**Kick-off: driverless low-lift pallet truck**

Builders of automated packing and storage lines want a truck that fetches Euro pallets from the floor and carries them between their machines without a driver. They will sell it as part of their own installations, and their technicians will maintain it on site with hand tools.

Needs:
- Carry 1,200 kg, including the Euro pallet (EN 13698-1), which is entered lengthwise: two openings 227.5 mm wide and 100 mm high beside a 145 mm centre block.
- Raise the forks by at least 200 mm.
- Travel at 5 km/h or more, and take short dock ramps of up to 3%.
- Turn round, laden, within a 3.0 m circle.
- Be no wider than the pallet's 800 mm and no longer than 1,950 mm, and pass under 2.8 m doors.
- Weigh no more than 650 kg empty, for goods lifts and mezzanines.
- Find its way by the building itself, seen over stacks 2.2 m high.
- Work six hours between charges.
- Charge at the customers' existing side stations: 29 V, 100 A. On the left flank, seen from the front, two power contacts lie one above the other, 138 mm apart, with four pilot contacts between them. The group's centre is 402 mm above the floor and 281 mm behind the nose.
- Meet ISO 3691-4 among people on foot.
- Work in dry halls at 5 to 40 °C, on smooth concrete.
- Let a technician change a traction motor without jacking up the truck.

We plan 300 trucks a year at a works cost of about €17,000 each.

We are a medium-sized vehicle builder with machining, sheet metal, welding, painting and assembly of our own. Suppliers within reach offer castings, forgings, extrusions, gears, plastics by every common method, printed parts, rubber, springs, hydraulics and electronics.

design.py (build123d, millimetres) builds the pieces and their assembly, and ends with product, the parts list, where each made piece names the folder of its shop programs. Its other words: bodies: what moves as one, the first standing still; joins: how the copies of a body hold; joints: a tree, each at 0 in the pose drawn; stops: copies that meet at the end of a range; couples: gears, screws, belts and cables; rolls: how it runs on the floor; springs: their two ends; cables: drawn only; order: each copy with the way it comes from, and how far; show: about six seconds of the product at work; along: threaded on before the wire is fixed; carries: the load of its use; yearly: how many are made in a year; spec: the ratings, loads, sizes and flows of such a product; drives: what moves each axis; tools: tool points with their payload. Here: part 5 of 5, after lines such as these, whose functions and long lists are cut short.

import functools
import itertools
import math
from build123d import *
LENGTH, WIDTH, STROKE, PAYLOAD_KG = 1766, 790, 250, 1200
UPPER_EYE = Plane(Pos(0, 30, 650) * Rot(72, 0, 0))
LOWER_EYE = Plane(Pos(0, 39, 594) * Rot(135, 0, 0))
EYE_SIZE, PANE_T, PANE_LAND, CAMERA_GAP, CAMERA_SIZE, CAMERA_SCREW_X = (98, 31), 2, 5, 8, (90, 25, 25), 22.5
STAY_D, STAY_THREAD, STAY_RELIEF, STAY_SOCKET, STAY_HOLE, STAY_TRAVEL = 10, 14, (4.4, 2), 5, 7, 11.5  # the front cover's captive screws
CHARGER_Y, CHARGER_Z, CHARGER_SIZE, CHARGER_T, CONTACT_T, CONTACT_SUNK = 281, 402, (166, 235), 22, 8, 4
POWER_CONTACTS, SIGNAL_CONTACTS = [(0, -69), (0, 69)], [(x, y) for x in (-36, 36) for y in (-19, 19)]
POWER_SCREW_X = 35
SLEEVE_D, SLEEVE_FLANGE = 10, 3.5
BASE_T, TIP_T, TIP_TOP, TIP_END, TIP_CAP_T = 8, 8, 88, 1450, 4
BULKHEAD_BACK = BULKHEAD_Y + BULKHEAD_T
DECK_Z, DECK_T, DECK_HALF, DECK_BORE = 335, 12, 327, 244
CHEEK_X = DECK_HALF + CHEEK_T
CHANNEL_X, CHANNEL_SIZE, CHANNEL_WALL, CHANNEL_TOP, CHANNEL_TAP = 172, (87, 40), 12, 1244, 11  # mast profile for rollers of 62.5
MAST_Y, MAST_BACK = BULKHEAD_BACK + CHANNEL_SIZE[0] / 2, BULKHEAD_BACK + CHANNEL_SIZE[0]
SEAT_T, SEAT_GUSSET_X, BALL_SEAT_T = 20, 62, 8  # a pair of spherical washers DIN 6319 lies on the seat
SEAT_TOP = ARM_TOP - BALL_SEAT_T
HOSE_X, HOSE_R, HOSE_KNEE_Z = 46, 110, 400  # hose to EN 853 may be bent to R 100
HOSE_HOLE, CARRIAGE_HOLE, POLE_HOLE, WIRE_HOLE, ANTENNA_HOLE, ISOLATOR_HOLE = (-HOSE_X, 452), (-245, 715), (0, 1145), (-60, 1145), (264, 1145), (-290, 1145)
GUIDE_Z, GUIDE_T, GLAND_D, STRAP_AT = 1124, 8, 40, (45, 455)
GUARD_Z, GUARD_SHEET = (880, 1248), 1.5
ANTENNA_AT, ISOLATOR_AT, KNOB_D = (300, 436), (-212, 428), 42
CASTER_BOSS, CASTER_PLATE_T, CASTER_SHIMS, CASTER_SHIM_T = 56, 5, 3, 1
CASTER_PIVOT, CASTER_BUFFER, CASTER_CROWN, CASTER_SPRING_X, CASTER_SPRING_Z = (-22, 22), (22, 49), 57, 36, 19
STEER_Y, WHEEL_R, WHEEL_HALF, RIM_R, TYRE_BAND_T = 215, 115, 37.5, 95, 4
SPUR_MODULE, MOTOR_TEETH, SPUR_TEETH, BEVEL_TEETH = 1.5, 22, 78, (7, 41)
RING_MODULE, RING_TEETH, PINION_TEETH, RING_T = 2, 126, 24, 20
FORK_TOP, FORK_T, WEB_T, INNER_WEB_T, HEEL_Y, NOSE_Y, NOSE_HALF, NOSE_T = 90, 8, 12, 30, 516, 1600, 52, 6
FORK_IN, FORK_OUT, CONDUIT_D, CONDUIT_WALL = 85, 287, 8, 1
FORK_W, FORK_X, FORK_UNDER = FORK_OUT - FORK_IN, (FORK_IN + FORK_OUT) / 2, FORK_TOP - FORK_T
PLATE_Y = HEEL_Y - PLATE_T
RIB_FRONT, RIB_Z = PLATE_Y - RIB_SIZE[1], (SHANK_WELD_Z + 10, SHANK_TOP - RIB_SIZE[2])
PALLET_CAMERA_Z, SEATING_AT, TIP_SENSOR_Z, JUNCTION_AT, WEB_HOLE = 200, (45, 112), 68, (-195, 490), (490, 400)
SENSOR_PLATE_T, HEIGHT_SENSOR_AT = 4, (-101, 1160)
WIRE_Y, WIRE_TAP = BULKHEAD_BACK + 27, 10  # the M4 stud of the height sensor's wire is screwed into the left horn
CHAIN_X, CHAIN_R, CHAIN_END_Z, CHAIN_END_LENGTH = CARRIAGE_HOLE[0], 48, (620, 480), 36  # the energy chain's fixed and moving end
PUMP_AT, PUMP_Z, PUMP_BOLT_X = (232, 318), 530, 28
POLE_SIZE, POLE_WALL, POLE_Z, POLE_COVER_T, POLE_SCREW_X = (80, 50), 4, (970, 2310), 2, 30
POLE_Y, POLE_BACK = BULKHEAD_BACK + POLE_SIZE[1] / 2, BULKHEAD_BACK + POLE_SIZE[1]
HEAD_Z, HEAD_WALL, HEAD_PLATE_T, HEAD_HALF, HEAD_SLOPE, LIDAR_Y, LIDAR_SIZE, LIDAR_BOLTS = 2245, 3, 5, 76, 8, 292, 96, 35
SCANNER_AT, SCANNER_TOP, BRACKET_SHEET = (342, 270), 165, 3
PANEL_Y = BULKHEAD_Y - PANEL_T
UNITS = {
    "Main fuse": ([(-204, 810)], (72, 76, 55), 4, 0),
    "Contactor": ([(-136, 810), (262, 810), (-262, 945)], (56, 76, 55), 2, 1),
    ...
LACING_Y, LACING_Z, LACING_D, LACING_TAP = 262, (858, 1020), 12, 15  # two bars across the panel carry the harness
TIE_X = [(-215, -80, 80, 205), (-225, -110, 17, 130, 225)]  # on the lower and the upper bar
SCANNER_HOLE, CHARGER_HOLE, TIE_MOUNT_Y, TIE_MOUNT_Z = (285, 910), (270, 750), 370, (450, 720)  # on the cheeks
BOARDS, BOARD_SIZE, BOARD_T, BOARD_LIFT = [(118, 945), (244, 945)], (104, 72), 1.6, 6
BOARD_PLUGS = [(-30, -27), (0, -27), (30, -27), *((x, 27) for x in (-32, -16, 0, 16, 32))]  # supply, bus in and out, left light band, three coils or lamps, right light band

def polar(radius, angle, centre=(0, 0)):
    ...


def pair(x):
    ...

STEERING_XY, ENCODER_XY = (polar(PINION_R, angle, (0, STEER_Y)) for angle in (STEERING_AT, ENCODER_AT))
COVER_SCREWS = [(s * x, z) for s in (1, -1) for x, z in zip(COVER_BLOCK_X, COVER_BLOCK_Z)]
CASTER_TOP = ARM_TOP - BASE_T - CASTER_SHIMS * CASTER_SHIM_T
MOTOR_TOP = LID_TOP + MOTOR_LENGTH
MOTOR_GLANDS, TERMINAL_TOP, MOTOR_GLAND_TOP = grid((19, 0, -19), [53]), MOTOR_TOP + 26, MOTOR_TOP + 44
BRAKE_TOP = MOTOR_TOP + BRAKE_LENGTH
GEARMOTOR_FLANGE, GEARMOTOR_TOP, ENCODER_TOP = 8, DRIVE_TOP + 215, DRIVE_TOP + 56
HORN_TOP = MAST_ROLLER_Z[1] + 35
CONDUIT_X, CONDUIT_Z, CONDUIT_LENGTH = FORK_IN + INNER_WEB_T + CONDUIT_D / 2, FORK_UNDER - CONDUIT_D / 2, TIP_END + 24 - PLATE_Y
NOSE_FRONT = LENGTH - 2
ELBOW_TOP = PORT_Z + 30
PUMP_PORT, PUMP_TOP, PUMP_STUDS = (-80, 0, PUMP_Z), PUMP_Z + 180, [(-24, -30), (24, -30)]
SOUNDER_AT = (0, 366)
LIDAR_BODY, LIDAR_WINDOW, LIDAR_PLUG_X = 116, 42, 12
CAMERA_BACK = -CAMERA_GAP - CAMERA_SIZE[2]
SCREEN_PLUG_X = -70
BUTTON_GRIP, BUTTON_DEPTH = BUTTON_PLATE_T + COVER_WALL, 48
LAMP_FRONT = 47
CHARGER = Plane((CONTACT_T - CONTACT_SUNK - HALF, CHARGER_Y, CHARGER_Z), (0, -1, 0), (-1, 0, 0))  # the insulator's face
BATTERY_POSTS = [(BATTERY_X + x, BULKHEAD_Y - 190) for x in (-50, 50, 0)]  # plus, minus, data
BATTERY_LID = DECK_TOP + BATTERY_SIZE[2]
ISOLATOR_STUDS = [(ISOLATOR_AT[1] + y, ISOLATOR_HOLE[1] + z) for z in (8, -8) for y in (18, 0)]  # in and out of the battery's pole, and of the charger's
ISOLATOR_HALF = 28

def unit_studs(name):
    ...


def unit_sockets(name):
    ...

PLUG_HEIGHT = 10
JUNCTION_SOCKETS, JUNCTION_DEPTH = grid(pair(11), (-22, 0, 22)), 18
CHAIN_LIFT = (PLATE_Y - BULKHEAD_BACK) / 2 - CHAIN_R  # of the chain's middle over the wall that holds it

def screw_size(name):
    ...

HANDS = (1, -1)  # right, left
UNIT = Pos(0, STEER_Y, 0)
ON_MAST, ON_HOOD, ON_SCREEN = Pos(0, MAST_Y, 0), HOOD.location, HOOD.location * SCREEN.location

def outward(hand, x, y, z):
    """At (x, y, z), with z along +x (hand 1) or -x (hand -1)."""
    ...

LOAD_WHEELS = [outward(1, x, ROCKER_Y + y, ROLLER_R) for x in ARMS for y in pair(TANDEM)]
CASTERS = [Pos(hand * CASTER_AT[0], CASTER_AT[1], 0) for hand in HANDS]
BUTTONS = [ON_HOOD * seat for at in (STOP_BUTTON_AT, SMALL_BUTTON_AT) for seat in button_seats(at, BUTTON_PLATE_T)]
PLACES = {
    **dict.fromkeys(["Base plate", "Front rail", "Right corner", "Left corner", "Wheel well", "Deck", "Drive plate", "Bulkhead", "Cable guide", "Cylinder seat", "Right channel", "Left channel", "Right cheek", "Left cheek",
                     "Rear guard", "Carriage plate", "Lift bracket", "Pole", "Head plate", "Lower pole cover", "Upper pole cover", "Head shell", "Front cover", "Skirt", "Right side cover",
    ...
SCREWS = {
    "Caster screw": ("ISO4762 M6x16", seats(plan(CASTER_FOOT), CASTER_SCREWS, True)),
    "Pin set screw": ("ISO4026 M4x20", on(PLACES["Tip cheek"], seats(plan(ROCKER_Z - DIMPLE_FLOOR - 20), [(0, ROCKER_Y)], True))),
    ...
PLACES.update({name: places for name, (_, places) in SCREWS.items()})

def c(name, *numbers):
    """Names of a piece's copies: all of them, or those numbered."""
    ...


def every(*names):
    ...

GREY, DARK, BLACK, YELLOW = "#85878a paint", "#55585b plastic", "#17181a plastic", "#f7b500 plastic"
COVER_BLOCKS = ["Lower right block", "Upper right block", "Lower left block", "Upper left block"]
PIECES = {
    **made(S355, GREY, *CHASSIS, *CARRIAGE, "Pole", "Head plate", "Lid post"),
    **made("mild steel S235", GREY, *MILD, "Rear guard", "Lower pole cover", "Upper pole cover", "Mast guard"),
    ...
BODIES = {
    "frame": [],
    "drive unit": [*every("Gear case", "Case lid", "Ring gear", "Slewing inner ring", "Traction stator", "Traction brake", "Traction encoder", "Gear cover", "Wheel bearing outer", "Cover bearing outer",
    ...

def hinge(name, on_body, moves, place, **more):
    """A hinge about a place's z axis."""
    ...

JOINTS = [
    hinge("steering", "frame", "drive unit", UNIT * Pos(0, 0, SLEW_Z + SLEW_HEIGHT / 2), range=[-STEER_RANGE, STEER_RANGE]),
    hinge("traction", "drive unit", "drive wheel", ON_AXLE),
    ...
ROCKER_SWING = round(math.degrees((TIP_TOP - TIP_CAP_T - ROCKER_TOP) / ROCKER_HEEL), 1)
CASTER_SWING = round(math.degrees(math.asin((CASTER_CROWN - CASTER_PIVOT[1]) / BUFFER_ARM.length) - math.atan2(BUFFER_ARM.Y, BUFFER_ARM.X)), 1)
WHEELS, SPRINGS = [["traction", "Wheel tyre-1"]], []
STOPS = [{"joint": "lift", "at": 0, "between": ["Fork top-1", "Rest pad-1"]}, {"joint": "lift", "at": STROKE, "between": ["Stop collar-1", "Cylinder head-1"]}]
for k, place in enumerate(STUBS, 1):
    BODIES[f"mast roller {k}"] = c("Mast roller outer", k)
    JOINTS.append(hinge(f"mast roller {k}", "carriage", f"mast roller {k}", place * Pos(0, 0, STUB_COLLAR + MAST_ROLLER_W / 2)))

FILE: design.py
for k, hand in enumerate(("right", "left"), 1):
    two, four = (2 * k - 1, 2 * k), range(4 * k - 3, 4 * k + 1)
    BODIES[f"{hand} rocker"] = [*(n for name in ("Rocker", "Rocker bush", "Load axle", "Inner spacer") for n in c(name, *two)), *(n for name in ("Outer spacer", "Load bearing inner", "Axle set screw") for n in c(name, *four))]
    JOINTS.append(hinge(f"{hand} rocker", "frame", f"{hand} rocker", PLACES["Rocker pin"][k - 1], range=[-ROCKER_SWING, ROCKER_SWING], holds_by="load"))  # it follows the floor
    for n in two:
        BODIES[f"load wheel {n}"] = [f"Roller hub-{n}", f"Roller tread-{n}", *c("Load bearing outer", 2 * n - 1, 2 * n)]
        JOINTS.append(hinge(f"load wheel {n}", f"{hand} rocker", f"load wheel {n}", LOAD_WHEELS[n - 1]))
        WHEELS.append([f"load wheel {n}", f"Roller tread-{n}"])
    fork, arm, wheel = f"{hand} caster", f"{hand} caster arm", f"{hand} caster wheel"
    BODIES[fork], BODIES[arm], BODIES[wheel] = c("Caster fork", k) + c("Caster spring", *two), c("Caster arm", k), c("Caster wheel", k)
    JOINTS += [hinge(fork, "frame", fork, CASTERS[k - 1] * Pos(0, 0, CASTER_TOP)), hinge(arm, fork, arm, CASTERS[k - 1] * outward(1, 0, *CASTER_PIVOT), range=[0, CASTER_SWING]),
               hinge(wheel, arm, wheel, PLACES["Caster wheel"][k - 1])]
    STOPS += [{"joint": arm, "at": angle, "between": [f"Caster arm-{k}", f"Caster fork-{k}"]} for angle in (0, CASTER_SWING)]
    for n in two:
        x, y, z = PLACES["Caster spring"][n - 1].position
        SPRINGS.append({"copy": f"Caster spring-{n}", "from": [fork, [x, y, CASTER_CROWN]], "to": [arm, [x, y, z]]})
    WHEELS.append([wheel, f"Caster wheel-{k}"])


def joined(how, *pairs):
    """Joins the copies of each pair of pieces in turn; a piece with fewer copies serves several."""
    joins = []
    for pair_of in pairs:
        a, b = (c(name) if isinstance(name, str) else name for name in pair_of)
        count = max(len(a), len(b))
        joins += [[a[k * len(a) // count], b[k * len(b) // count], how] for k in range(count)]
    return joins


CHANNELS, CHEEKS, CORNERS = every("Right channel", "Left channel"), every("Right cheek", "Left cheek"), every("Right corner", "Left corner")
SIDE_COVERS, BANDS = every("Right side cover", "Left side cover"), every("Right light band", "Left light band")
TAPES = every("Right band tape", "Left band tape")
JOINS = [
    # MAG fillet welds
    *joined("weld", ("Base plate", "Wheel arm"), ("Base plate", "Front rail"), ("Base plate", "Side rail"), ("Base plate", CORNERS), ("Cross bar", "Wheel arm"), ("Bulkhead", "Wheel arm"),
            ("Wheel well", "Base plate"), ("Wheel well", "Wheel arm"), ("Wheel well", "Bulkhead"), ("Side gusset", "Wheel arm"), ("Side gusset", "Bulkhead"), ("Deck", "Bulkhead"), ("Deck", "Wheel well"),
            ("Deck", "Side gusset"), ("Skirt tab", "Deck"), ("Cylinder seat", "Cross bar"), ("Seat gusset", "Cylinder seat"), ("Seat gusset", "Bulkhead"), ("Mast foot", "Wheel arm"), ("Mast foot", "Bulkhead"), (CHANNELS, "Mast foot"), (CHANNELS, "Bulkhead"),
            (CHEEKS, "Deck"), (CHEEKS, "Bulkhead"), ("Tip cheek", "Wheel arm"), ("Tip cap", "Tip cheek"), ("Rest pad", "Wheel arm"), ("Rest pad", "Mast foot"), ("Steering stop", "Deck"), ("Cable guide", "Bulkhead"),
            ("Cover post", "Side gusset"), ("Charger post", "Left cheek"),
            ("Fork conduit", "Inner web"), ("Inner web", "Fork top"), ("Outer web", "Fork top"), ("Fork nose", "Fork top"), ("Carriage plate", "Fork top"), ("Carriage plate", "Inner web"), ("Carriage plate", "Outer web"),
            ("Lift bracket", "Inner web"), ("Lift bracket", "Carriage plate"), ("Carriage rib", "Carriage plate"), ("Carriage rib", "Inner web"), ("Carriage rib", "Outer web"), ("Roller stub", "Inner web"),
            ("Fork side", "Inner web"), ("Fork side", "Fork top"), ("Carriage lip", "Carriage plate"), ("Carriage lip", "Outer web"), ("Sensor plate", "Carriage plate"),
            ("Cylinder base", "Cylinder barrel"), ("Head plate", "Pole"), ("Lid post", "Head plate")),
    *joined("press", ("Tyre band", "Wheel hub"), ("Rocker bush", "Rocker"), ("Battery pin", "Bulkhead"), ("Load bearing outer", "Roller hub"), ("Thrust pad", "Roller stub"), ("Shaft seal", "Gear case"), ("Wheel bearing outer", "Gear case"),
            ("Wheel bearing inner", "Wheel shaft"), ("Cover bearing inner", "Wheel shaft"), ("Neck bearing inner", "Bevel pinion"), ("Lid dowel", "Gear case"), ("Wiper", "Cylinder head"),
            ("Standoff", "Electronics panel"), (c("Clinch nut")[:8], "Side bracket"), ("Levelling stud", "Scanner plate"), (c("Clinch nut")[8:], "Crown plate"), ("Lamp nut", "Crown plate")),
    # the brass inserts are melted in
    *joined("press", ("Screen insert", "Screen boss"), ("Cover insert", every(*COVER_BLOCKS)), (c("Insert")[:4], "Hood rib"), (c("Insert")[4:], "Camera holder")),
    *joined("snap", ("Circlip", "Roller stub"), ("Motor circlip", "Traction rotor"), ("Stay clip", "Cover stay"), ("Grommet", "Bulkhead"), ("Wide grommet", "Bulkhead"), ("Hose grommet", "Bulkhead"), ("Pole grommet", "Pole"), ("Web grommet", "Inner web"),
            ("Cheek grommet", CHEEKS), ("Charger grommet", "Left cheek")),
    *joined("tie", (c("Cable tie")[:len(TIE_X[0])], c("Lacing bar", 1)), (c("Cable tie")[len(TIE_X[0]):], c("Lacing bar", 2))),
    *joined("overmould", ("Roller tread", "Roller hub")),
    *joined("glue", (every(*COVER_BLOCKS), "Front cover"), ("Camera pane", "Front cover"), ("Skirt pocket", "Skirt"), ("Side pocket", SIDE_COVERS), ("Side bracket", SIDE_COVERS), ("Hood rib", "Hood"),
            ("Screen boss", "Hood"), (TAPES, "Crown plate"), (BANDS, TAPES), (every("Right LED strip", "Left LED strip"), "Crown plate"), ("Tie mount", CHEEKS)),
]

UP, DOWN, RIGHT, LEFT, AHEAD, BEHIND = [0, 0, 1], [0, 0, -1], [1, 0, 0], [-1, 0, 0], [0, -1, 0], [0, 1, 0]


def put(what, way=None, travel=60, **more):
    """One step: copies, or the name of a piece or @group."""
    copies = what if isinstance(what, list) else [what] if what[0] == "@" else c(what)
    return [{"put": copies, **({"from": list(way), "travel": travel} if way else {}), **more}]


def axial(name, *numbers, sense=1, travel=None, also=()):
    """Copies that come in along their own z, as screws do; also: pieces of the same bought unit."""
    ways = {}
    for k in numbers or range(1, len(PLACES[name]) + 1):
        ways.setdefault(tuple(round(sense * v, 5) for v in Plane(PLACES[name][k - 1]).z_dir), []).extend(f"{part}-{k}" for part in (name, *also))
    return [step for way, copies in ways.items() for step in put(copies, way, travel or screw_size(SCREWS[name][0])[2] + 2)]


def group(name, *steps):
    return [{"group": name, "steps": sum(steps, [])}]


def load_wheel(n):
    bearing = lambda k: axial("Load bearing inner", k, travel=20, also=["Load bearing outer"])
    return group(f"load wheel {n}", put(c("Roller hub", n)), put(c("Roller tread", n), RIGHT, 90), bearing(2 * n - 1), put(c("Inner spacer", n), LEFT, 90), bearing(2 * n), put(c("Load axle", n), RIGHT, 130),
                 axial("Outer spacer", 2 * n - 1, 2 * n, travel=25))


def rocker(k):
    a, b = 2 * k - 1, 2 * k
    return group(f"rocker {k}", put(c("Rocker", a)), load_wheel(a), put(f"@load wheel {a}", LEFT), load_wheel(b), put(f"@load wheel {b}", LEFT), put(c("Rocker", b), LEFT),
                 axial("Rocker bush", a, b, travel=15), axial("Axle set screw", *range(4 * k - 3, 4 * k + 1))) + put(f"@rocker {k}", DOWN, 100) + put(c("Rocker pin", k), (RIGHT, LEFT)[k - 1], 150)


def caster(k):
    unit = [*(f"Caster {part}-{k}" for part in ("plate", "fork", "arm", "wheel")), *c("Caster spring", 2 * k - 1, 2 * k)]
    return group(f"caster {k}", put(unit), *(put(c("Caster shim", CASTER_SHIMS * (k - 1) + n), UP, 15) for n in range(1, CASTER_SHIMS + 1))) + put(f"@caster {k}", DOWN, 80)


def sideways(name, k, travel=8, sense=1):
    """A key, laid into its seat, or a clip, pushed into its groove."""
    return put(c(name, k), Plane(PLACES[name][k - 1]).x_dir * sense, travel)


def scanner_steps(k):
    studs, nuts = range(3 * k - 2, 3 * k + 1), range(6 * k - 5, 6 * k + 1)
    return group(f"scanner {k}", put(c("Scanner plate", k)), axial("Levelling stud", *studs, sense=-1, travel=40), put([f"{name}-{k}" for name in ("Safety scanner", "Scanner window", "Scanner light")], DOWN),
                 axial("Scanner screw", *range(4 * k - 3, 4 * k + 1)), axial("Levelling nut", *nuts[:3], travel=25), put(c("Scanner bracket", k), UP, 30),
                 axial("Levelling nut", *nuts[3:], travel=12)) + put(f"@scanner {k}", (RIGHT, LEFT)[k - 1], 150)


def side_cover_steps(k):
    blocks, way = range(4 * k - 3, 4 * k + 1), (RIGHT, LEFT)[k - 1]
    inward = [-v for v in way]
    brackets = (group(f"side bracket {n}", put(c("Side bracket", n)), axial("Clinch nut", n, travel=5)) + put(f"@side bracket {n}", inward) for n in blocks)
    return group(f"side cover {k}", put([SIDE_COVERS[k - 1]]), *brackets, put(c("Side pocket", k), inward)) + put(f"@side cover {k}", way, 80)


HOOD_UP, SCREEN_UP = Plane(ON_HOOD).z_dir, Plane(ON_SCREEN).z_dir
ORDER = sum([
    # the chassis is welded and coated
    put("Base plate"), put("Wheel arm", BEHIND, 200), put("Front rail", AHEAD), put(CORNERS, DOWN), put(c("Side rail", 1), RIGHT), put(c("Side rail", 2), LEFT), put("Cross bar", UP), put("Bulkhead", UP),
    put("Cylinder seat", BEHIND), put("Seat gusset", BEHIND), put("Mast foot", BEHIND), put(CHANNELS, BEHIND), put("Wheel well", UP, 1200), put("Side gusset", UP, 1200), group("deck", put("Deck"), put("Steering stop", DOWN)), put("@deck", UP, 990), put("Skirt tab", AHEAD, 100), put("Right cheek", RIGHT), put("Left cheek", LEFT),
    axial("Cover post", travel=12), axial("Charger post", travel=12), put("Tip cheek", BEHIND), put("Tip cap", UP), put("Rest pad", UP), put("Cable guide", AHEAD),
    # cable ways
    axial("Grommet", travel=15), axial("Wide grommet", travel=15), axial("Hose grommet", travel=15), axial("Cheek grommet", travel=10), axial("Charger grommet", travel=10), axial("Tie mount", travel=20), axial("Battery pin", travel=20),
    put(c("Chain end", 1), BEHIND), axial("Chain screw", 1, 2),
    # passive wheels
    rocker(1), rocker(2), axial("Pin set screw"), caster(1), caster(2), axial("Caster screw"),
    put("Tow point washer", AHEAD), axial("Tow point bolt"), axial("Tow point nut", travel=15), axial("Earthing strap screw"),
    put("Drive pad", UP, 20), put("Drive plate", UP, 100), axial("Drive plate bolt"),
    # the drive unit is built on the bench and goes in from below
    group("drive unit",
          put("Gear case"), put("Shaft seal", LEFT, 20), put(every("Wheel bearing inner", "Wheel bearing outer"), RIGHT, 120), put("Wheel shaft", LEFT, 140), put("Mesh shim", RIGHT, 105), put("Crown spacer", RIGHT, 105), put("Crown key", path=[[0, 8, 0], [75, 0, 0]]),
          group("bevel shaft", put("Bevel pinion"), axial("Neck bearing inner", 1, travel=90, also=["Neck bearing outer"]), put(every("Neck spacer", "Neck sleeve"), UP, 80), axial("Neck bearing inner", 2, travel=45, also=["Neck bearing outer"])),
          put("Pinion shim", UP, 100), put("@bevel shaft", UP, 140), put("Retainer", UP), axial("Retainer screw, thread lock"), put("Spur wheel", UP), put("Spur washer", UP), axial("Spur screw, thread lock"),
          put("Crown wheel", RIGHT, 80), put("Crown shim", RIGHT), put(every("Cover bearing inner", "Cover bearing outer"), RIGHT), put("Shaft washer", RIGHT), axial("Shaft screw, thread lock"),
          group("gear cover", put("Gear cover"), put("Cover O-ring", in_place="opened")), put("@gear cover", RIGHT), axial("Gear cover screw"), put("Sealing ring", RIGHT), axial("Oil plug"), put("Lid dowel", UP),
          # the lid and the motor's flange are bedded in flange sealant; the case is filled with gear oil up to the spur wheel
          put("Case lid", UP), axial("Lid screw"), put("Filler plug", UP, 15), put("Ring gear", UP, 300), put(every("Slewing inner ring", "Slewing outer ring"), UP, 300), axial("Inner ring bolt"),
          group("drive wheel", put("Wheel hub"), put(every("Tyre band", "Wheel tyre"), RIGHT, 90)), put("@drive wheel", LEFT, 140), axial("Wheel bolt")),
    put("@drive unit", DOWN, 600), axial("Outer ring bolt", travel=60),
    # the motor goes in, and comes out for service, from above through the slewing ring
    group("motor", put(every("Traction stator", "Traction rotor", "Traction brake", "Traction encoder")), sideways("Motor key", 1), put("Motor pinion", DOWN), put("Motor circlip", DOWN, 6), axial("Motor set screw")), put("@motor", UP, 130), axial("Motor screw", travel=260),
    group("steering drive", put(every("Steering gearmotor", "Steering output")), sideways("Steering key", 1), put("Steering pinion", DOWN), put("End washer", DOWN, 15), axial("End screw, thread lock")), put("@steering drive", UP, 100),
    group("steering encoder", put(every("Steering encoder", "Encoder shaft")), sideways("Encoder key", 1), put("Encoder pinion", DOWN), axial("Pinion set screw")), put("@steering encoder", UP, 100), axial("Gearmotor screw", travel=240),
    # lift
    group("cylinder",
          put("Cylinder base"), put("Cylinder barrel", UP), group("plunger", put("Plunger"), put("Stop collar", DOWN), axial("Collar screw, thread lock")), put("@plunger", UP, 320),
          group("cylinder head", put("Cylinder head"), put("Rod seal", in_place="opened"), put("Head O-ring", in_place="opened"), put("Wiper", UP, 10)), put("@cylinder head", UP, 100), put("Elbow", LEFT, 20),
          put("Bleed ring", BEHIND, 10), axial("Bleed screw")),
    put(c("Ball seat", 1), UP), put("@cylinder", UP, 1200), put(c("Ball seat", 2), DOWN, 20), axial("Cylinder screw", 1), put(c("Ball seat", 3), UP), put("Pump unit", AHEAD, 400), axial("Pump screw"),
    group("carriage",
          put("Carriage plate"), put("Fork top", DOWN), put("Inner web", DOWN, 900), put("Fork side", DOWN), put("Fork conduit", DOWN), put("Lift bracket", AHEAD, 120), put("Carriage rib", AHEAD, 120), axial("Roller stub", travel=25),
          put("Carriage lip", UP), put("Sensor plate", AHEAD), put(c("Outer web", 1), RIGHT), put(c("Outer web", 2), LEFT), put("Fork nose", DOWN),
          axial("Mast roller inner", travel=30, also=["Mast roller outer"]), axial("Circlip", travel=6), axial("Pad shim", travel=10), axial("Thrust pad", travel=10), axial("Fork sensor", travel=40), axial("Sensor nut", 1, 2, 3, sense=-1, travel=32),
          axial("Web grommet", sense=-1, travel=35), put(every("Pallet camera", "Junction box") + c("Chain end", 2), AHEAD, 120), axial("Carriage sensor screw"), axial("Chain screw", 3, 4)),
    put("@carriage", UP, 1240), put(c("Ball seat", 4), UP), axial("Cylinder screw", 2), put(every("Height sensor", "Isolator"), BEHIND, 100), axial("Height sensor screw"), axial("Isolator screw"),
    # sensors and electrics
    scanner_steps(1), scanner_steps(2), axial("Scanner bracket screw"),
    group("charging plate", put("Charging plate"), put(every("Power contact", "Signal contact"), LEFT), axial("Contact sleeve", travel=22), axial("Contact spring washer", travel=10), axial("Contact screw")), put("@charging plate", LEFT), axial("Charger washer", travel=15), axial("Charger screw"),
    group("electronics", put("Electronics panel"), put("Standoff", BEHIND, 15), put(every(*UNITS, "Output board"), AHEAD), axial("Unit screw, nylon locking patch"), axial("Board screw")), put("@electronics", AHEAD, 400), axial("Panel screw"),
    put("Battery", AHEAD, 400), axial("Battery screw", travel=120),
    put("Cable gland", UP, 20), put("Gland nut", DOWN, 20), put("Lacing bar", AHEAD, 200), axial("Lacing bar screw"), put("Cable tie", in_place="tied"),
    group("cameras", put("Camera holder"), axial("Insert", 5, 6, travel=11), axial("Obstacle camera", travel=30), axial("Camera screw"), put("Camera stand", BEHIND), axial("Holder screw")), put("@cameras", path=[[0, 0, 20], [0, -120, 0]]), axial("Stand screw"),
    # hood
    group("hood shell", put("Hood"), put("Screen boss", -SCREEN_UP), put("Hood rib", -SCREEN_UP, 130), axial("Screen insert", travel=8), axial("Insert", 1, 2, 3, 4, travel=11), put("Touchscreen", -SCREEN_UP, 100), axial("Screen screw"),
          *(put(c("Button plate", k), Plane(BUTTONS[k - 1]).z_dir, 20) for k in (1, 2)), *(axial(name, travel=55) for name in ("Stop button", "Start button", "Reset button")), axial("Button nut", sense=-1, travel=44),
          group("crown", put("Crown plate"), axial("Clinch nut", 9, 10, 11, 12, travel=5), axial("Lamp nut", travel=5), put(every("Spot lamp", "Spot lens"), HOOD_UP, 80), axial("Lamp screw"), put(TAPES, HOOD_UP), put(BANDS + every("Right LED strip", "Left LED strip"), HOOD_UP)), put("@crown", -HOOD_UP, 100), axial("Rib screw")),
    put("@hood shell", UP, 120), axial("Crown screw"),
    # pole
    group("pole", put("Pole"), put("Head plate", UP), put("Lid post", UP), put(every("Navigation scanner", "Navigation window", "Navigation cap"), UP), axial("Navigation scanner screw"), put("Sounder", DOWN), axial("Sensor nut", 5, sense=-1, travel=20),
          put("Head shell", DOWN, 1460), axial("Head screw"), put("Head lid", UP, 100), axial("Head lid screw"), put(every("Lower pole cover", "Upper pole cover"), AHEAD), axial("Pole cover screw"), axial("Pole grommet", travel=12)),
    put("@pole", BEHIND, 300), axial("Pole bolt", travel=60),
    # covers
    axial("Cover stay", travel=245), *(sideways("Stay clip", k, 14, -1) for k in range(1, len(COVER_SCREWS) + 1)),
    side_cover_steps(1), side_cover_steps(2), axial("Side cover back screw"), axial("Side cover front screw"),
    group("skirt", put("Skirt"), put("Skirt pocket", BEHIND, 150)), put("@skirt", AHEAD, 200), axial("Pocket washer", travel=40), axial("Pocket screw", travel=40),
    group("front cover", put("Front cover"), put(every(*COVER_BLOCKS), BEHIND), axial("Cover insert", travel=14), axial("Camera pane", sense=-1, travel=20)),
    # the stays are drawn back while the cover is hung on its pegs, and then screwed home
    put("@front cover", AHEAD, 300, aside={stay: [0, STAY_TRAVEL, 0] for stay in every("Cover stay", "Stay clip")}), put("Mast guard", BEHIND, 130), axial("Mast guard screw"),
    group("rear guard", put("Rear guard"), put("Antenna", UP), axial("Sensor nut", 4, sense=-1, travel=20)), put("@rear guard", path=[[0, 0, 50], [0, 130, 0]]), axial("Rear guard screw"),
], [])

# Supply rails
#   Battery, 25.6 V, 160 A fuse, wire of 25 mm2: battery - isolator - fuse block - main contactor - traction inverter (60 A, 150 A peak)
#     and, through the pump contactor, the pump motor (75 A). The truck lifts at a standstill. The isolator is the main switch: its two poles cut off battery and charger together.
#   Steering, 40 A fuse, 6 mm2: fuse block - steering controller (13 A, 30 A peak).
#   Charging, 29 V, 100 A: side contacts - the isolator's second pole - charge contactor - 160 A fuse. The four pilot contacts wake and feed the battery's management, which
#     alone switches the charge contactor: a flat battery is charged, and a stop doesn't end the charge.
#   Control, 15 A fuse, 2.5 mm2: fuse block - converter (24 V, 12 A). Its fused outputs feed safety controller, computer, router, motion controller,
#     output board 1, navigation scanner, the carriage's junction box, and the inverter's key input, which keeps the inverter on the bus and
#     precharges its DC link before the main contactor closes.
# Drivers and inputs (each lead is one sheathed cable with all its cores)
#   Traction inverter: motor phases U, V, W, and one lead for the Hall sensors. Steering controller: steering motor with its Hall sensors.
#   Safety controller: both stop buttons, start and reset, both safety scanners, traction and steering encoders and, by the junction box's trunk,
#     both fork tip sensors and the seating sensor. Its outputs switch the main contactor, the brake's coil (1.2 A), the safe torque off of inverter
#     and steering controller, and the supply of output board 2 (2 A): a stop cuts traction, steering and pump, shuts the lowering valve and drops the brake.
#   Motion controller: CAN to safety controller, inverter, steering controller, battery, height sensor and output boards; input of the pressure sensor.
#   Output board 1: left and right light band, each with its own three colours so that one side blinks for a turn, spot lamp, sounder. Output board 2: pump contactor, lowering valve.
#   Computer: touchscreen, both obstacle cameras. Router, data only: navigation scanner, pallet camera, antenna.
#   Junction box: 24 V to the three fork sensors and the pallet camera.
RED, MINUS, PHASE, SIGNAL, DATA, SAFETY = "#c0281e rubber", "black rubber", "#e07818 rubber", "#6a6d70 rubber", "#2f8f5b rubber", "#e0c020 rubber"
# the harness is tied in a bundle behind each lacing bar
BUNDLES = {LACING_Z[0]: (9.5, 3, []), LACING_Z[1]: (6, 4, [])}  # pitch, columns, and the places that are taken
RISER_Y = LACING_Y + 24


def cable(d, finish, *corners, body="frame"):
    """A cable through corners, each rounded; a fourth number is that corner's radius. A name among them passes the rest to that body, over a free loop."""
    through, runs = [], [(body, [])]
    for corner in corners:
        runs.append((corner, [])) if isinstance(corner, str) else runs[-1][1].append((*corner, 4.5 * d))
    for on_body, run in runs:
        run = [p for k, p in enumerate(run) if not k or math.dist(p[:3], run[k - 1][:3]) > 1e-6]
        points = [Vector(p[:3]) for p in run]
        legs = [b - a for a, b in zip(points, points[1:])]
        turns = [0, *(p[3] * math.tan(math.radians(a.get_angle(b)) / 2) for p, a, b in zip(run[1:], legs, legs[1:])), 0]
        room = [min((leg.length - 1) / max(a + b, 1), 1) for leg, a, b in zip(legs, turns, turns[1:])]  # two bends share the leg between them
        marks = [(points[0], legs[0])]
        for k, (before, after) in enumerate(zip(legs, legs[1:])):
            reach = turns[k + 1] * min(room[k], room[k + 1])
            if reach > 0.5:
                marks += [(points[k + 1] - before.normalized() * reach, before), (points[k + 1] + after.normalized() * reach, after)]
        through += [[on_body, [round(v, 1) for v in p], [round(v, 3) for v in way.normalized()]] for p, way in [*marks, (points[-1], legs[-1])]]
    return {"d": d, "finish": finish, "through": through}


def terminal(name, points, k, copy=1):
    places, (_, _, depth), _, _ = UNITS[name]
    return Vector(places[copy - 1][0] + points[k - 1][0], PANEL_Y - depth - PLUG_HEIGHT, places[copy - 1][1] + points[k - 1][1])


def stud(name, k, copy=1):
    return terminal(name, unit_studs(name), k, copy)


def socket(name, k, copy=1):
    return terminal(name, unit_sockets(name), k, copy)


def plug(board, k):
    return Vector(BOARDS[board - 1][0] + BOARD_PLUGS[k - 1][0], PANEL_Y - BOARD_LIFT - BOARD_T - 1, BOARDS[board - 1][1] + BOARD_PLUGS[k - 1][1])


def in_bundle(level, x0, x1):
    """Takes the first place (y, z) behind that lacing bar which is free from x0 to x1."""
    pitch, columns, taken = BUNDLES[level]
    k = next(k for k in itertools.count() if not any(k == place and a < x1 and x0 < b for place, a, b in taken))
    taken.append((k, x0, x1))
    layer, column = divmod(k, columns)
    return LACING_Y + LACING_D / 2 + (column + 0.55) * pitch, level + (layer // 2 + 0.5) * pitch * (-1) ** layer


def lead(d, finish, start, *way):
    """From a terminal on the panel to the nearer lacing bar, along it, and on the way to its other end; a short one goes straight across."""
    first = Vector(way[0])
    if abs(first.X - start.X) < 7 * d:
        return cable(d, finish, start, (start.X, RISER_Y, start.Z), (first.X, RISER_Y, first.Z), *way)
    level = min(LACING_Z, key=lambda z: sum(abs(p.Z - z) + LENGTH * (abs(p.Z - z) < 6 * d + 10) for p in (start, first)))
    y, z = in_bundle(level, *sorted((start.X, first.X)))
    turn_out = [(first.X, y, first.Z)] * (abs(first.Y - y) > 5 * d)
    return cable(d, finish, start, (start.X, y, start.Z), (start.X, y, z), (first.X, y, z), *turn_out, *way)


def link(a, b):
    """A short lugged link between two studs side by side."""
    return cable(9, RED, a + Vector(5.5, PLUG_HEIGHT / 2 - 0.5, 0), b + Vector(-5.5, PLUG_HEIGHT / 2 - 0.5, 0))


def at(place, *point):
    return (place * Pos(*point)).position


def above(point, z):
    return point[0], point[1], z


def through_bulkhead(hole, *ys, x=0):
    return [(hole[0] + x, y, hole[1]) for y in ys]


def in_hood(x, y, *way):
    """Up through the crown plate's window at (x, y), and on in the hood's frame."""
    return [at(ON_HOOD, x, y, -60), at(ON_HOOD, x, y, way[0][2]), *(at(ON_HOOD, *p) for p in way)]


def to_button(k, y):
    hand, tail = HANDS[(k - 1) % 2], -BUTTON_DEPTH
    return [*in_hood(hand * 125, y, (hand * 230, y, 0)), at(BUTTONS[k - 1], 0, 0, tail - 30), at(BUTTONS[k - 1], 0, 0, tail)]


def to_strip(hand):
    return in_hood(hand * 130, 156, (hand * 230, 156, -16), (hand * 280, 156, -27), (hand * 335, 156, -27))


def to_screen():
    return [at(ON_SCREEN, SCREEN_PLUG_X, 0, z) for z in (-100, -46)]


def to_scanner(hand):
    """Through the cheek's grommet, and down its outside in the tie mounts."""
    x, y, z, outside = hand * (SCANNER_AT[0] - 30), SCANNER_AT[1] + 63, SCANNER_TOP - 18, hand * (CHEEK_X + 6)
    through = [(hand * reach, *SCANNER_HOLE) for reach in (DECK_HALF - 22, CHEEK_X + 26)]
    return [*through, above(through[1], 860), (outside, TIE_MOUNT_Y, 770), (outside, TIE_MOUNT_Y, 280), (x, y + 28, 215), (x, y + 28, z), (x, y, z)]


def to_camera(eye, x):
    end = at(eye, CAMERA_SIZE[0] / 2, 0, CAMERA_BACK + 8)
    return [(x, 116, 960), (x, 116, end.Z), (x, end.Y, end.Z), end]


def to_contact(point, y, in_hole):
    """Through the left cheek's grommet, and down between cheek and stay to the head of a contact's screw."""
    head, x, (hole_y, hole_z) = CHARGER.from_local_coords((*point, -CHARGER_T - SLEEVE_FLANGE - 6)), -CHEEK_X - 8, in_hole
    return [(x - 26, hole_y, hole_z), (x - 26, hole_y, 680), (x, y, 590), (x, y, head.Z + 70), (x, head.Y, head.Z), head]


def to_charger(post, point, y, in_hole):
    """From a post of the battery."""
    return [post, above(post, in_hole[1]), (post[0], *in_hole), *to_contact(point, y, in_hole)]


def to_isolator(k):
    x, (y, z) = ISOLATOR_HOLE[0] + pair(6)[k % 2], ISOLATOR_STUDS[k]
    return [(x, 370, z), (x, y, z), (ISOLATOR_AT[0] - ISOLATOR_HALF - PLUG_HEIGHT, y, z)]


def up_the_pole(x, top, *way):
    return [*through_bulkhead(POLE_HOLE, 330, POLE_Y, x=x), (x, POLE_Y, top), *way]


def to_pump(x, y):
    """To the tip of the lowering valve or the pressure sensor."""
    return [(PUMP_AT[0] + x, 180, 910), (PUMP_AT[0] + x, 180, PUMP_Z), (PUMP_AT[0] + x, PUMP_AT[1] + y, PUMP_Z)]


def port(k):
    x, z, _ = Vector(JUNCTION_AT) + Vector(JUNCTION_SOCKETS[k - 1])
    return x, PLATE_Y - JUNCTION_DEPTH - 6, z


def on_carriage(k, lane, *way):
    """From a port of the junction box down to the height of the grommets in the fork shanks."""
    (x, _, z), column, y = port(k), port(1)[0], PLATE_Y - 40 - 6 * lane
    row_y, height = polar(5, 120 + 60 * lane, WEB_HOLE)
    first = [port(k), (x, y, z), (column, y, height + 45), (column, y, height), (-CHANNEL_X - 10, row_y, height)]
    return cable(4, SIGNAL, *first, (way[0][0], row_y, height), *way, body="carriage")


def to_fork_tip(hand):
    """Down between shank and mast, and through the fork's conduit."""
    x, z, down = hand * CONDUIT_X, CONDUIT_Z, RIB_FRONT - 16
    return [(x + hand * 16, WEB_HOLE[0], 365), (x, WEB_HOLE[0], 330), (x, down, 295), (x, down, z), (x, TIP_END + 50, z), (hand * FORK_X, NOSE_Y + 60, TIP_SENSOR_Z), (hand * FORK_X, NOSE_FRONT - 36, TIP_SENSOR_Z)]


def in_chain(x=0):
    """From the fixed end of the energy chain round its loop to the moving end. The loop rises half as fast as the carriage, and stays above its lower rib."""
    x, fixed, moving = CHAIN_X + x, BULKHEAD_BACK + CHAIN_LIFT, PLATE_Y - CHAIN_LIFT
    top, end = (z - CHAIN_END_LENGTH / 2 for z in CHAIN_END_Z)
    return [(x, fixed, top), (x, fixed, top - 4), "carriage", (x, moving, end - 4), (x, moving, end)]


def to_carriage(x, *way):
    """Through the bulkhead and the chain, up out of its moving end, and down again in a bow under the upper rib."""
    chain, top = in_chain(x), RIB_Z[1] - 12
    return [*through_bulkhead(CARRIAGE_HOLE, 340, 440, x=x), above(chain[0], 655), *chain[1:-1], above(chain[-1], top), above(way[0], top), *way]


def to_port(x, k):
    port_x, y, z = port(k)
    return to_carriage(x, (port_x, y - 62 + 8 * k, z), port(k))


def steered(d, finish, start, in_gland, end):
    """From the panel up and over, down through the gland on the steering axis, and on with the drive unit."""
    x, y, top = in_gland[0], STEER_Y + in_gland[1], GUIDE_Z + 66
    return cable(d, finish, start, (start.X, RISER_Y, start.Z), (start.X, RISER_Y, top), (x, y, top), (x, y, GUIDE_Z - 8), "drive unit", at(UNIT, *above(end, end[2] + 15)), at(UNIT, *end))


INVERTER, SAFE, MOTION, STEERER = "Traction inverter", "Safety controller", "Motion controller", "Steering controller"
PLUS_POST, MINUS_POST, DATA_POST = ((*p, BATTERY_LID + 14) for p in BATTERY_POSTS)
PUMP_MINUS, PUMP_PLUS = ((PUMP_AT[0] + x, PUMP_AT[1] + y, PUMP_TOP + 14) for x, y in PUMP_STUDS)
CHARGE_STUD, CHARGE_RISER, STEERING_SOCKET = stud("Contactor", 1, 3), (18 - DECK_HALF, RISER_Y + 26), socket(STEERER, 1)
IN_CHARGER_HOLE = [polar(radius, angle, CHARGER_HOLE) for radius, angle in ((8, 45), (8, 225), (11, -25), (11, -60), (11, 120), (11, 155))]
WIRE_FOOT = (-FORK_IN - INNER_WEB_T / 2, WIRE_Y, HORN_TOP)
CAMERA_TOP = (PLATE_Y - 14, PALLET_CAMERA_Z + 14)
CABLES = [
    # power
    cable(9, RED, PLUS_POST, above(PLUS_POST, 800), (to_isolator(0)[0][0], RISER_Y, 800), (to_isolator(0)[0][0], RISER_Y, ISOLATOR_STUDS[0][1]), *to_isolator(0)),
    lead(9, RED, stud("Main fuse", 1), *to_isolator(1)),
    link(stud("Main fuse", 4), stud("Contactor", 1)),
    lead(9, RED, stud("Contactor", 2), stud(INVERTER, 1)),
    lead(9, MINUS, stud(INVERTER, 5), above(MINUS_POST, 775), MINUS_POST),
    lead(9, RED, stud("Contactor", 2), stud("Contactor", 2, 2)),
    cable(9, RED, stud("Contactor", 1, 2), (stud("Contactor", 1, 2).X, PUMP_PLUS[1] - 3, stud("Contactor", 1, 2).Z), PUMP_PLUS),
    cable(9, MINUS, stud(INVERTER, 5), (stud(INVERTER, 5).X, PUMP_MINUS[1] - 3, stud(INVERTER, 5).Z), above(PUMP_MINUS, stud(INVERTER, 5).Z), PUMP_MINUS),
    lead(5, RED, stud("Main fuse", 3), stud(STEERER, 1)),
    lead(5, MINUS, stud(INVERTER, 5), stud(STEERER, 2)),
    lead(4, RED, stud("Main fuse", 2), stud("Converter", 1)),
    lead(4, MINUS, stud(INVERTER, 5), stud("Converter", 2)),
    # charging
    lead(9, RED, stud("Contactor", 2, 3), stud("Main fuse", 4)),
    cable(9, RED, CHARGE_STUD, (CHARGE_STUD.X, RISER_Y - 2, CHARGE_STUD.Z), (CHARGE_STUD.X, RISER_Y - 2, ISOLATOR_STUDS[3][1]), *to_isolator(3)),
    cable(9, RED, *to_isolator(2)[::-1], (*CHARGE_RISER, ISOLATOR_STUDS[2][1]), (*CHARGE_RISER, 890), (CHARGE_STUD.X, IN_CHARGER_HOLE[0][0], 820), (CHARGE_STUD.X, *IN_CHARGER_HOLE[0]),
          *to_contact((POWER_SCREW_X, POWER_CONTACTS[1][1]), 240, IN_CHARGER_HOLE[0])),
    cable(9, MINUS, *to_charger(MINUS_POST, (-POWER_SCREW_X, POWER_CONTACTS[0][1]), 318, IN_CHARGER_HOLE[1])),
    *(cable(3, SIGNAL, *to_charger(DATA_POST, p, y, in_hole)) for p, y, in_hole in zip(SIGNAL_CONTACTS, (288, 292, 260, 256), IN_CHARGER_HOLE[2:])),
    lead(4, SIGNAL, socket("Contactor", 1, 3), above(DATA_POST, 810), DATA_POST),
    # drives
    *(steered(8, PHASE, stud(INVERTER, k), polar(8.5, angle), (*p, MOTOR_GLAND_TOP)) for k, angle, p in zip((2, 3, 4), (150, 90, 30), MOTOR_GLANDS[::-1])),
    steered(5, SIGNAL, socket(INVERTER, 2), (6, -7), (0, -52, MOTOR_TOP)),
    steered(4, SAFETY, socket(SAFE, 14), (-6, -7), (*polar(38, -110), BRAKE_TOP)),
    steered(5, SAFETY, socket(SAFE, 12), (0, 0), (0, 0, BRAKE_TOP + 44)),
    cable(8, PHASE, STEERING_SOCKET, (STEERING_SOCKET.X, RISER_Y + 10, STEERING_SOCKET.Z), (STEERING_SOCKET.X, RISER_Y + 10, 700), above(STEERING_XY, 700), above(STEERING_XY, GEARMOTOR_TOP + 10)),
    lead(5, SAFETY, socket(SAFE, 11), above(ENCODER_XY, 480), above(ENCODER_XY, ENCODER_TOP + 10)),
    # control supply
    lead(5, SIGNAL, socket("Converter", 1), socket(SAFE, 4)),
    lead(5, SIGNAL, socket("Converter", 2), socket("Computer", 1)),
    lead(5, SIGNAL, socket("Converter", 3), socket("Router", 2)),
    lead(5, SIGNAL, socket("Converter", 4), socket(MOTION, 1)),
    lead(5, SIGNAL, socket("Converter", 5), plug(1, 1)),
    lead(4, SIGNAL, socket("Converter", 6), socket(INVERTER, 4)),
    lead(4, SIGNAL, socket("Converter", 7), *up_the_pole(1, 2370, (LIDAR_PLUG_X, LIDAR_Y + 85, 2370), (LIDAR_PLUG_X, LIDAR_Y + 60, 2370))),
    # stop circuit
    lead(5, SAFETY, socket(SAFE, 13), plug(2, 1)),
    lead(5, SAFETY, socket(SAFE, 1), *to_scanner(-1)),
    lead(5, SAFETY, socket(SAFE, 10), *to_scanner(1)),
    *(lead(4, SAFETY, socket(SAFE, k), *to_button(button, y)) for k, button, y in ((9, 1, 215), (2, 2, 215), (8, 3, 190), (3, 4, 190))),
    lead(4, SAFETY, socket(SAFE, 5), socket("Contactor", 1)),
    lead(4, SAFETY, socket(SAFE, 6), socket(INVERTER, 1)),
    lead(4, SAFETY, socket(INVERTER, 5), socket(STEERER, 2)),
    # CAN
    lead(4, SIGNAL, socket(MOTION, 2), above(DATA_POST, 800), DATA_POST),
    lead(4, SIGNAL, socket(MOTION, 3), socket(SAFE, 7)),
    lead(4, SIGNAL, socket(MOTION, 4), *through_bulkhead(WIRE_HOLE, 330, WIRE_FOOT[1]), (HEIGHT_SENSOR_AT[0] + 25, WIRE_FOOT[1], WIRE_HOLE[1])),
    lead(4, SIGNAL, socket(MOTION, 5), socket(INVERTER, 3)),
    lead(4, SIGNAL, socket(MOTION, 6), socket("Computer", 2)),
    lead(4, SIGNAL, plug(2, 3), socket(STEERER, 3)),
    lead(4, SIGNAL, socket(MOTION, 7), *to_pump(28, -102)),
    lead(4, SIGNAL, socket(MOTION, 8), plug(1, 2)),
    lead(4, SIGNAL, plug(1, 3), plug(2, 2)),
    # outputs
    lead(4, SIGNAL, plug(1, 4), *to_strip(-1)),
    lead(4, SIGNAL, plug(1, 5), (45, 160, 1075), (0, 125, 1098), (0, LAMP_FRONT + 45, 1098)),
    lead(4, SIGNAL, plug(1, 6), *up_the_pole(5.5, 2350, (0, SOUNDER_AT[1], 2350), (0, SOUNDER_AT[1], POLE_Z[1] + 18))),
    lead(4, SIGNAL, plug(1, 8), *to_strip(1)),
    lead(4, SIGNAL, plug(2, 6), *to_pump(-25, -110)),
    lead(4, SIGNAL, plug(2, 7), socket("Contactor", 1, 2)),
    # data
    lead(6, DATA, socket("Computer", 3), *to_screen()),
    lead(4, DATA, socket("Computer", 4), *to_camera(UPPER_EYE.location, 72)),
    lead(4, DATA, socket("Computer", 5), *to_camera(LOWER_EYE.location, 82)),
    lead(5, DATA, socket("Computer", 6), socket("Router", 1)),
    lead(6, DATA, socket("Router", 3), *up_the_pole(-5, 2370, (-LIDAR_PLUG_X, LIDAR_Y + 85, 2370), (-LIDAR_PLUG_X, LIDAR_Y + 60, 2370))),
    lead(4, MINUS, socket("Router", 5), *through_bulkhead(ANTENNA_HOLE, 330, ANTENNA_AT[1]), above(ANTENNA_AT, 1190), above(ANTENNA_AT, GUARD_Z[1] - 16)),
    cable(15, BLACK, *in_chain()),
    lead(5, SAFETY, socket(SAFE, 15), *to_port(1, 2)),
    lead(4, SIGNAL, socket("Converter", 8), *to_port(6, 3)),
    lead(6, DATA, socket("Router", 4), *to_carriage(-5, (CHAIN_X + 25, MAST_Y, WEB_HOLE[1]), (CHAIN_X + 25, WEB_HOLE[0] + 4, WEB_HOLE[1]), (-12, WEB_HOLE[0] + 4, WEB_HOLE[1]), (-12, *CAMERA_TOP))),
    on_carriage(4, 0, *to_fork_tip(1)),
    on_carriage(5, 1, (SEATING_AT[0], WEB_HOLE[0] - 4, 330), (SEATING_AT[0], 450, 260), (SEATING_AT[0], 450, SEATING_AT[1]), (SEATING_AT[0], PLATE_Y - 36, SEATING_AT[1])),
    on_carriage(6, 2, (-28, *CAMERA_TOP)),
    on_carriage(1, 3, *to_fork_tip(-1)),
    cable(14, MINUS, Vector(PUMP_AT) + Vector(PUMP_PORT), (-HOSE_X, PUMP_AT[1], PUMP_Z, HOSE_R), (-HOSE_X, MAST_Y, HOSE_KNEE_Z, HOSE_R), (-HOSE_X, MAST_Y, ELBOW_TOP)),
    cable(1, "steel", above(WIRE_FOOT, HEIGHT_SENSOR_AT[1] - 28), above(WIRE_FOOT, HEIGHT_SENSOR_AT[1] - 32), "carriage", above(WIRE_FOOT, WIRE_FOOT[2] + 4), WIRE_FOOT),
    cable(5, MINUS, above(STRAP_AT, SEAT_TOP - SEAT_T - 6), above(STRAP_AT, 3), (STRAP_AT[0], STRAP_AT[1] + 40, 3)),  # under the mast
]

product = {
    "name": "Autonomous low-lift pallet truck",
    "yearly": 300,
    "pieces": PIECES,
    "bodies": BODIES,
    "joins": JOINS,
    "joints": JOINTS,
    "stops": STOPS,
    "springs": SPRINGS,
    "couples": [
        {"follows": "bevel shaft", "drive": "traction", "ratio": -BEVEL_TEETH[1] / BEVEL_TEETH[0], "between": ["Bevel pinion-1", "Crown wheel-1"]},
        {"follows": "traction rotor", "drive": "bevel shaft", "ratio": -SPUR_TEETH / MOTOR_TEETH, "between": ["Motor pinion-1", "Spur wheel-1"]},
        {"follows": "steering shaft", "drive": "steering", "ratio": -RING_TEETH / PINION_TEETH, "between": ["Steering pinion-1", "Ring gear-1"]},
        {"follows": "encoder shaft", "drive": "steering", "ratio": -RING_TEETH / PINION_TEETH, "between": ["Encoder pinion-1", "Ring gear-1"]},
    ],
    "drives": [
        {"joint": "traction", "by": ["Traction stator-1", "Traction rotor-1"], "rated": 83, "peak": 250, "speed": 830, "brake": True},  # 4.3 N m x 20.8 x 0.93; 6 km/h
        {"joint": "steering", "by": ["Steering gearmotor-1", "Steering output-1"], "rated": 150, "peak": 300, "speed": 80},  # 0.95 N m x 40 x 5.25 x 0.8
        {"joint": "lift", "by": ["Cylinder barrel-1", "Plunger-1"], "rated": 14000, "peak": 16000, "speed": 85, "brake": True},  # 112 and 130 bar; no brake but a check valve holds the load
    ],
    "tools": [{"on": "Fork top-1", "at": [0, HEEL_Y + 600, FORK_TOP], "payload_kg": PAYLOAD_KG}],
    "rolls": {"along": AHEAD, "wheels": WHEELS},
    "carries": [{"on": c("Fork top"), "newtons": round(PAYLOAD_KG * 9.81)}],
    "cables": CABLES,
    "order": ORDER,
    "show": [{"move": {"roll": -700}, "seconds": 1.4}, {"move": {"lift": STROKE}, "seconds": 1.3}, {"light": True, "seconds": 0.2}, {"move": {"roll": 0}, "seconds": 1.4},
             {"move": {"steering": 90}, "seconds": 0.9}, {"move": {"steering": 0, "lift": 0}, "seconds": 1.2}],
    "spec": {"size": [WIDTH, LENGTH, None], "grams": 480000, "volts": 25.6, "watts": 1600, "run_hours": 6, "loads": [{"in": copy, "bar": 130} for copy in every("Cylinder barrel", "Cylinder head")]},
}
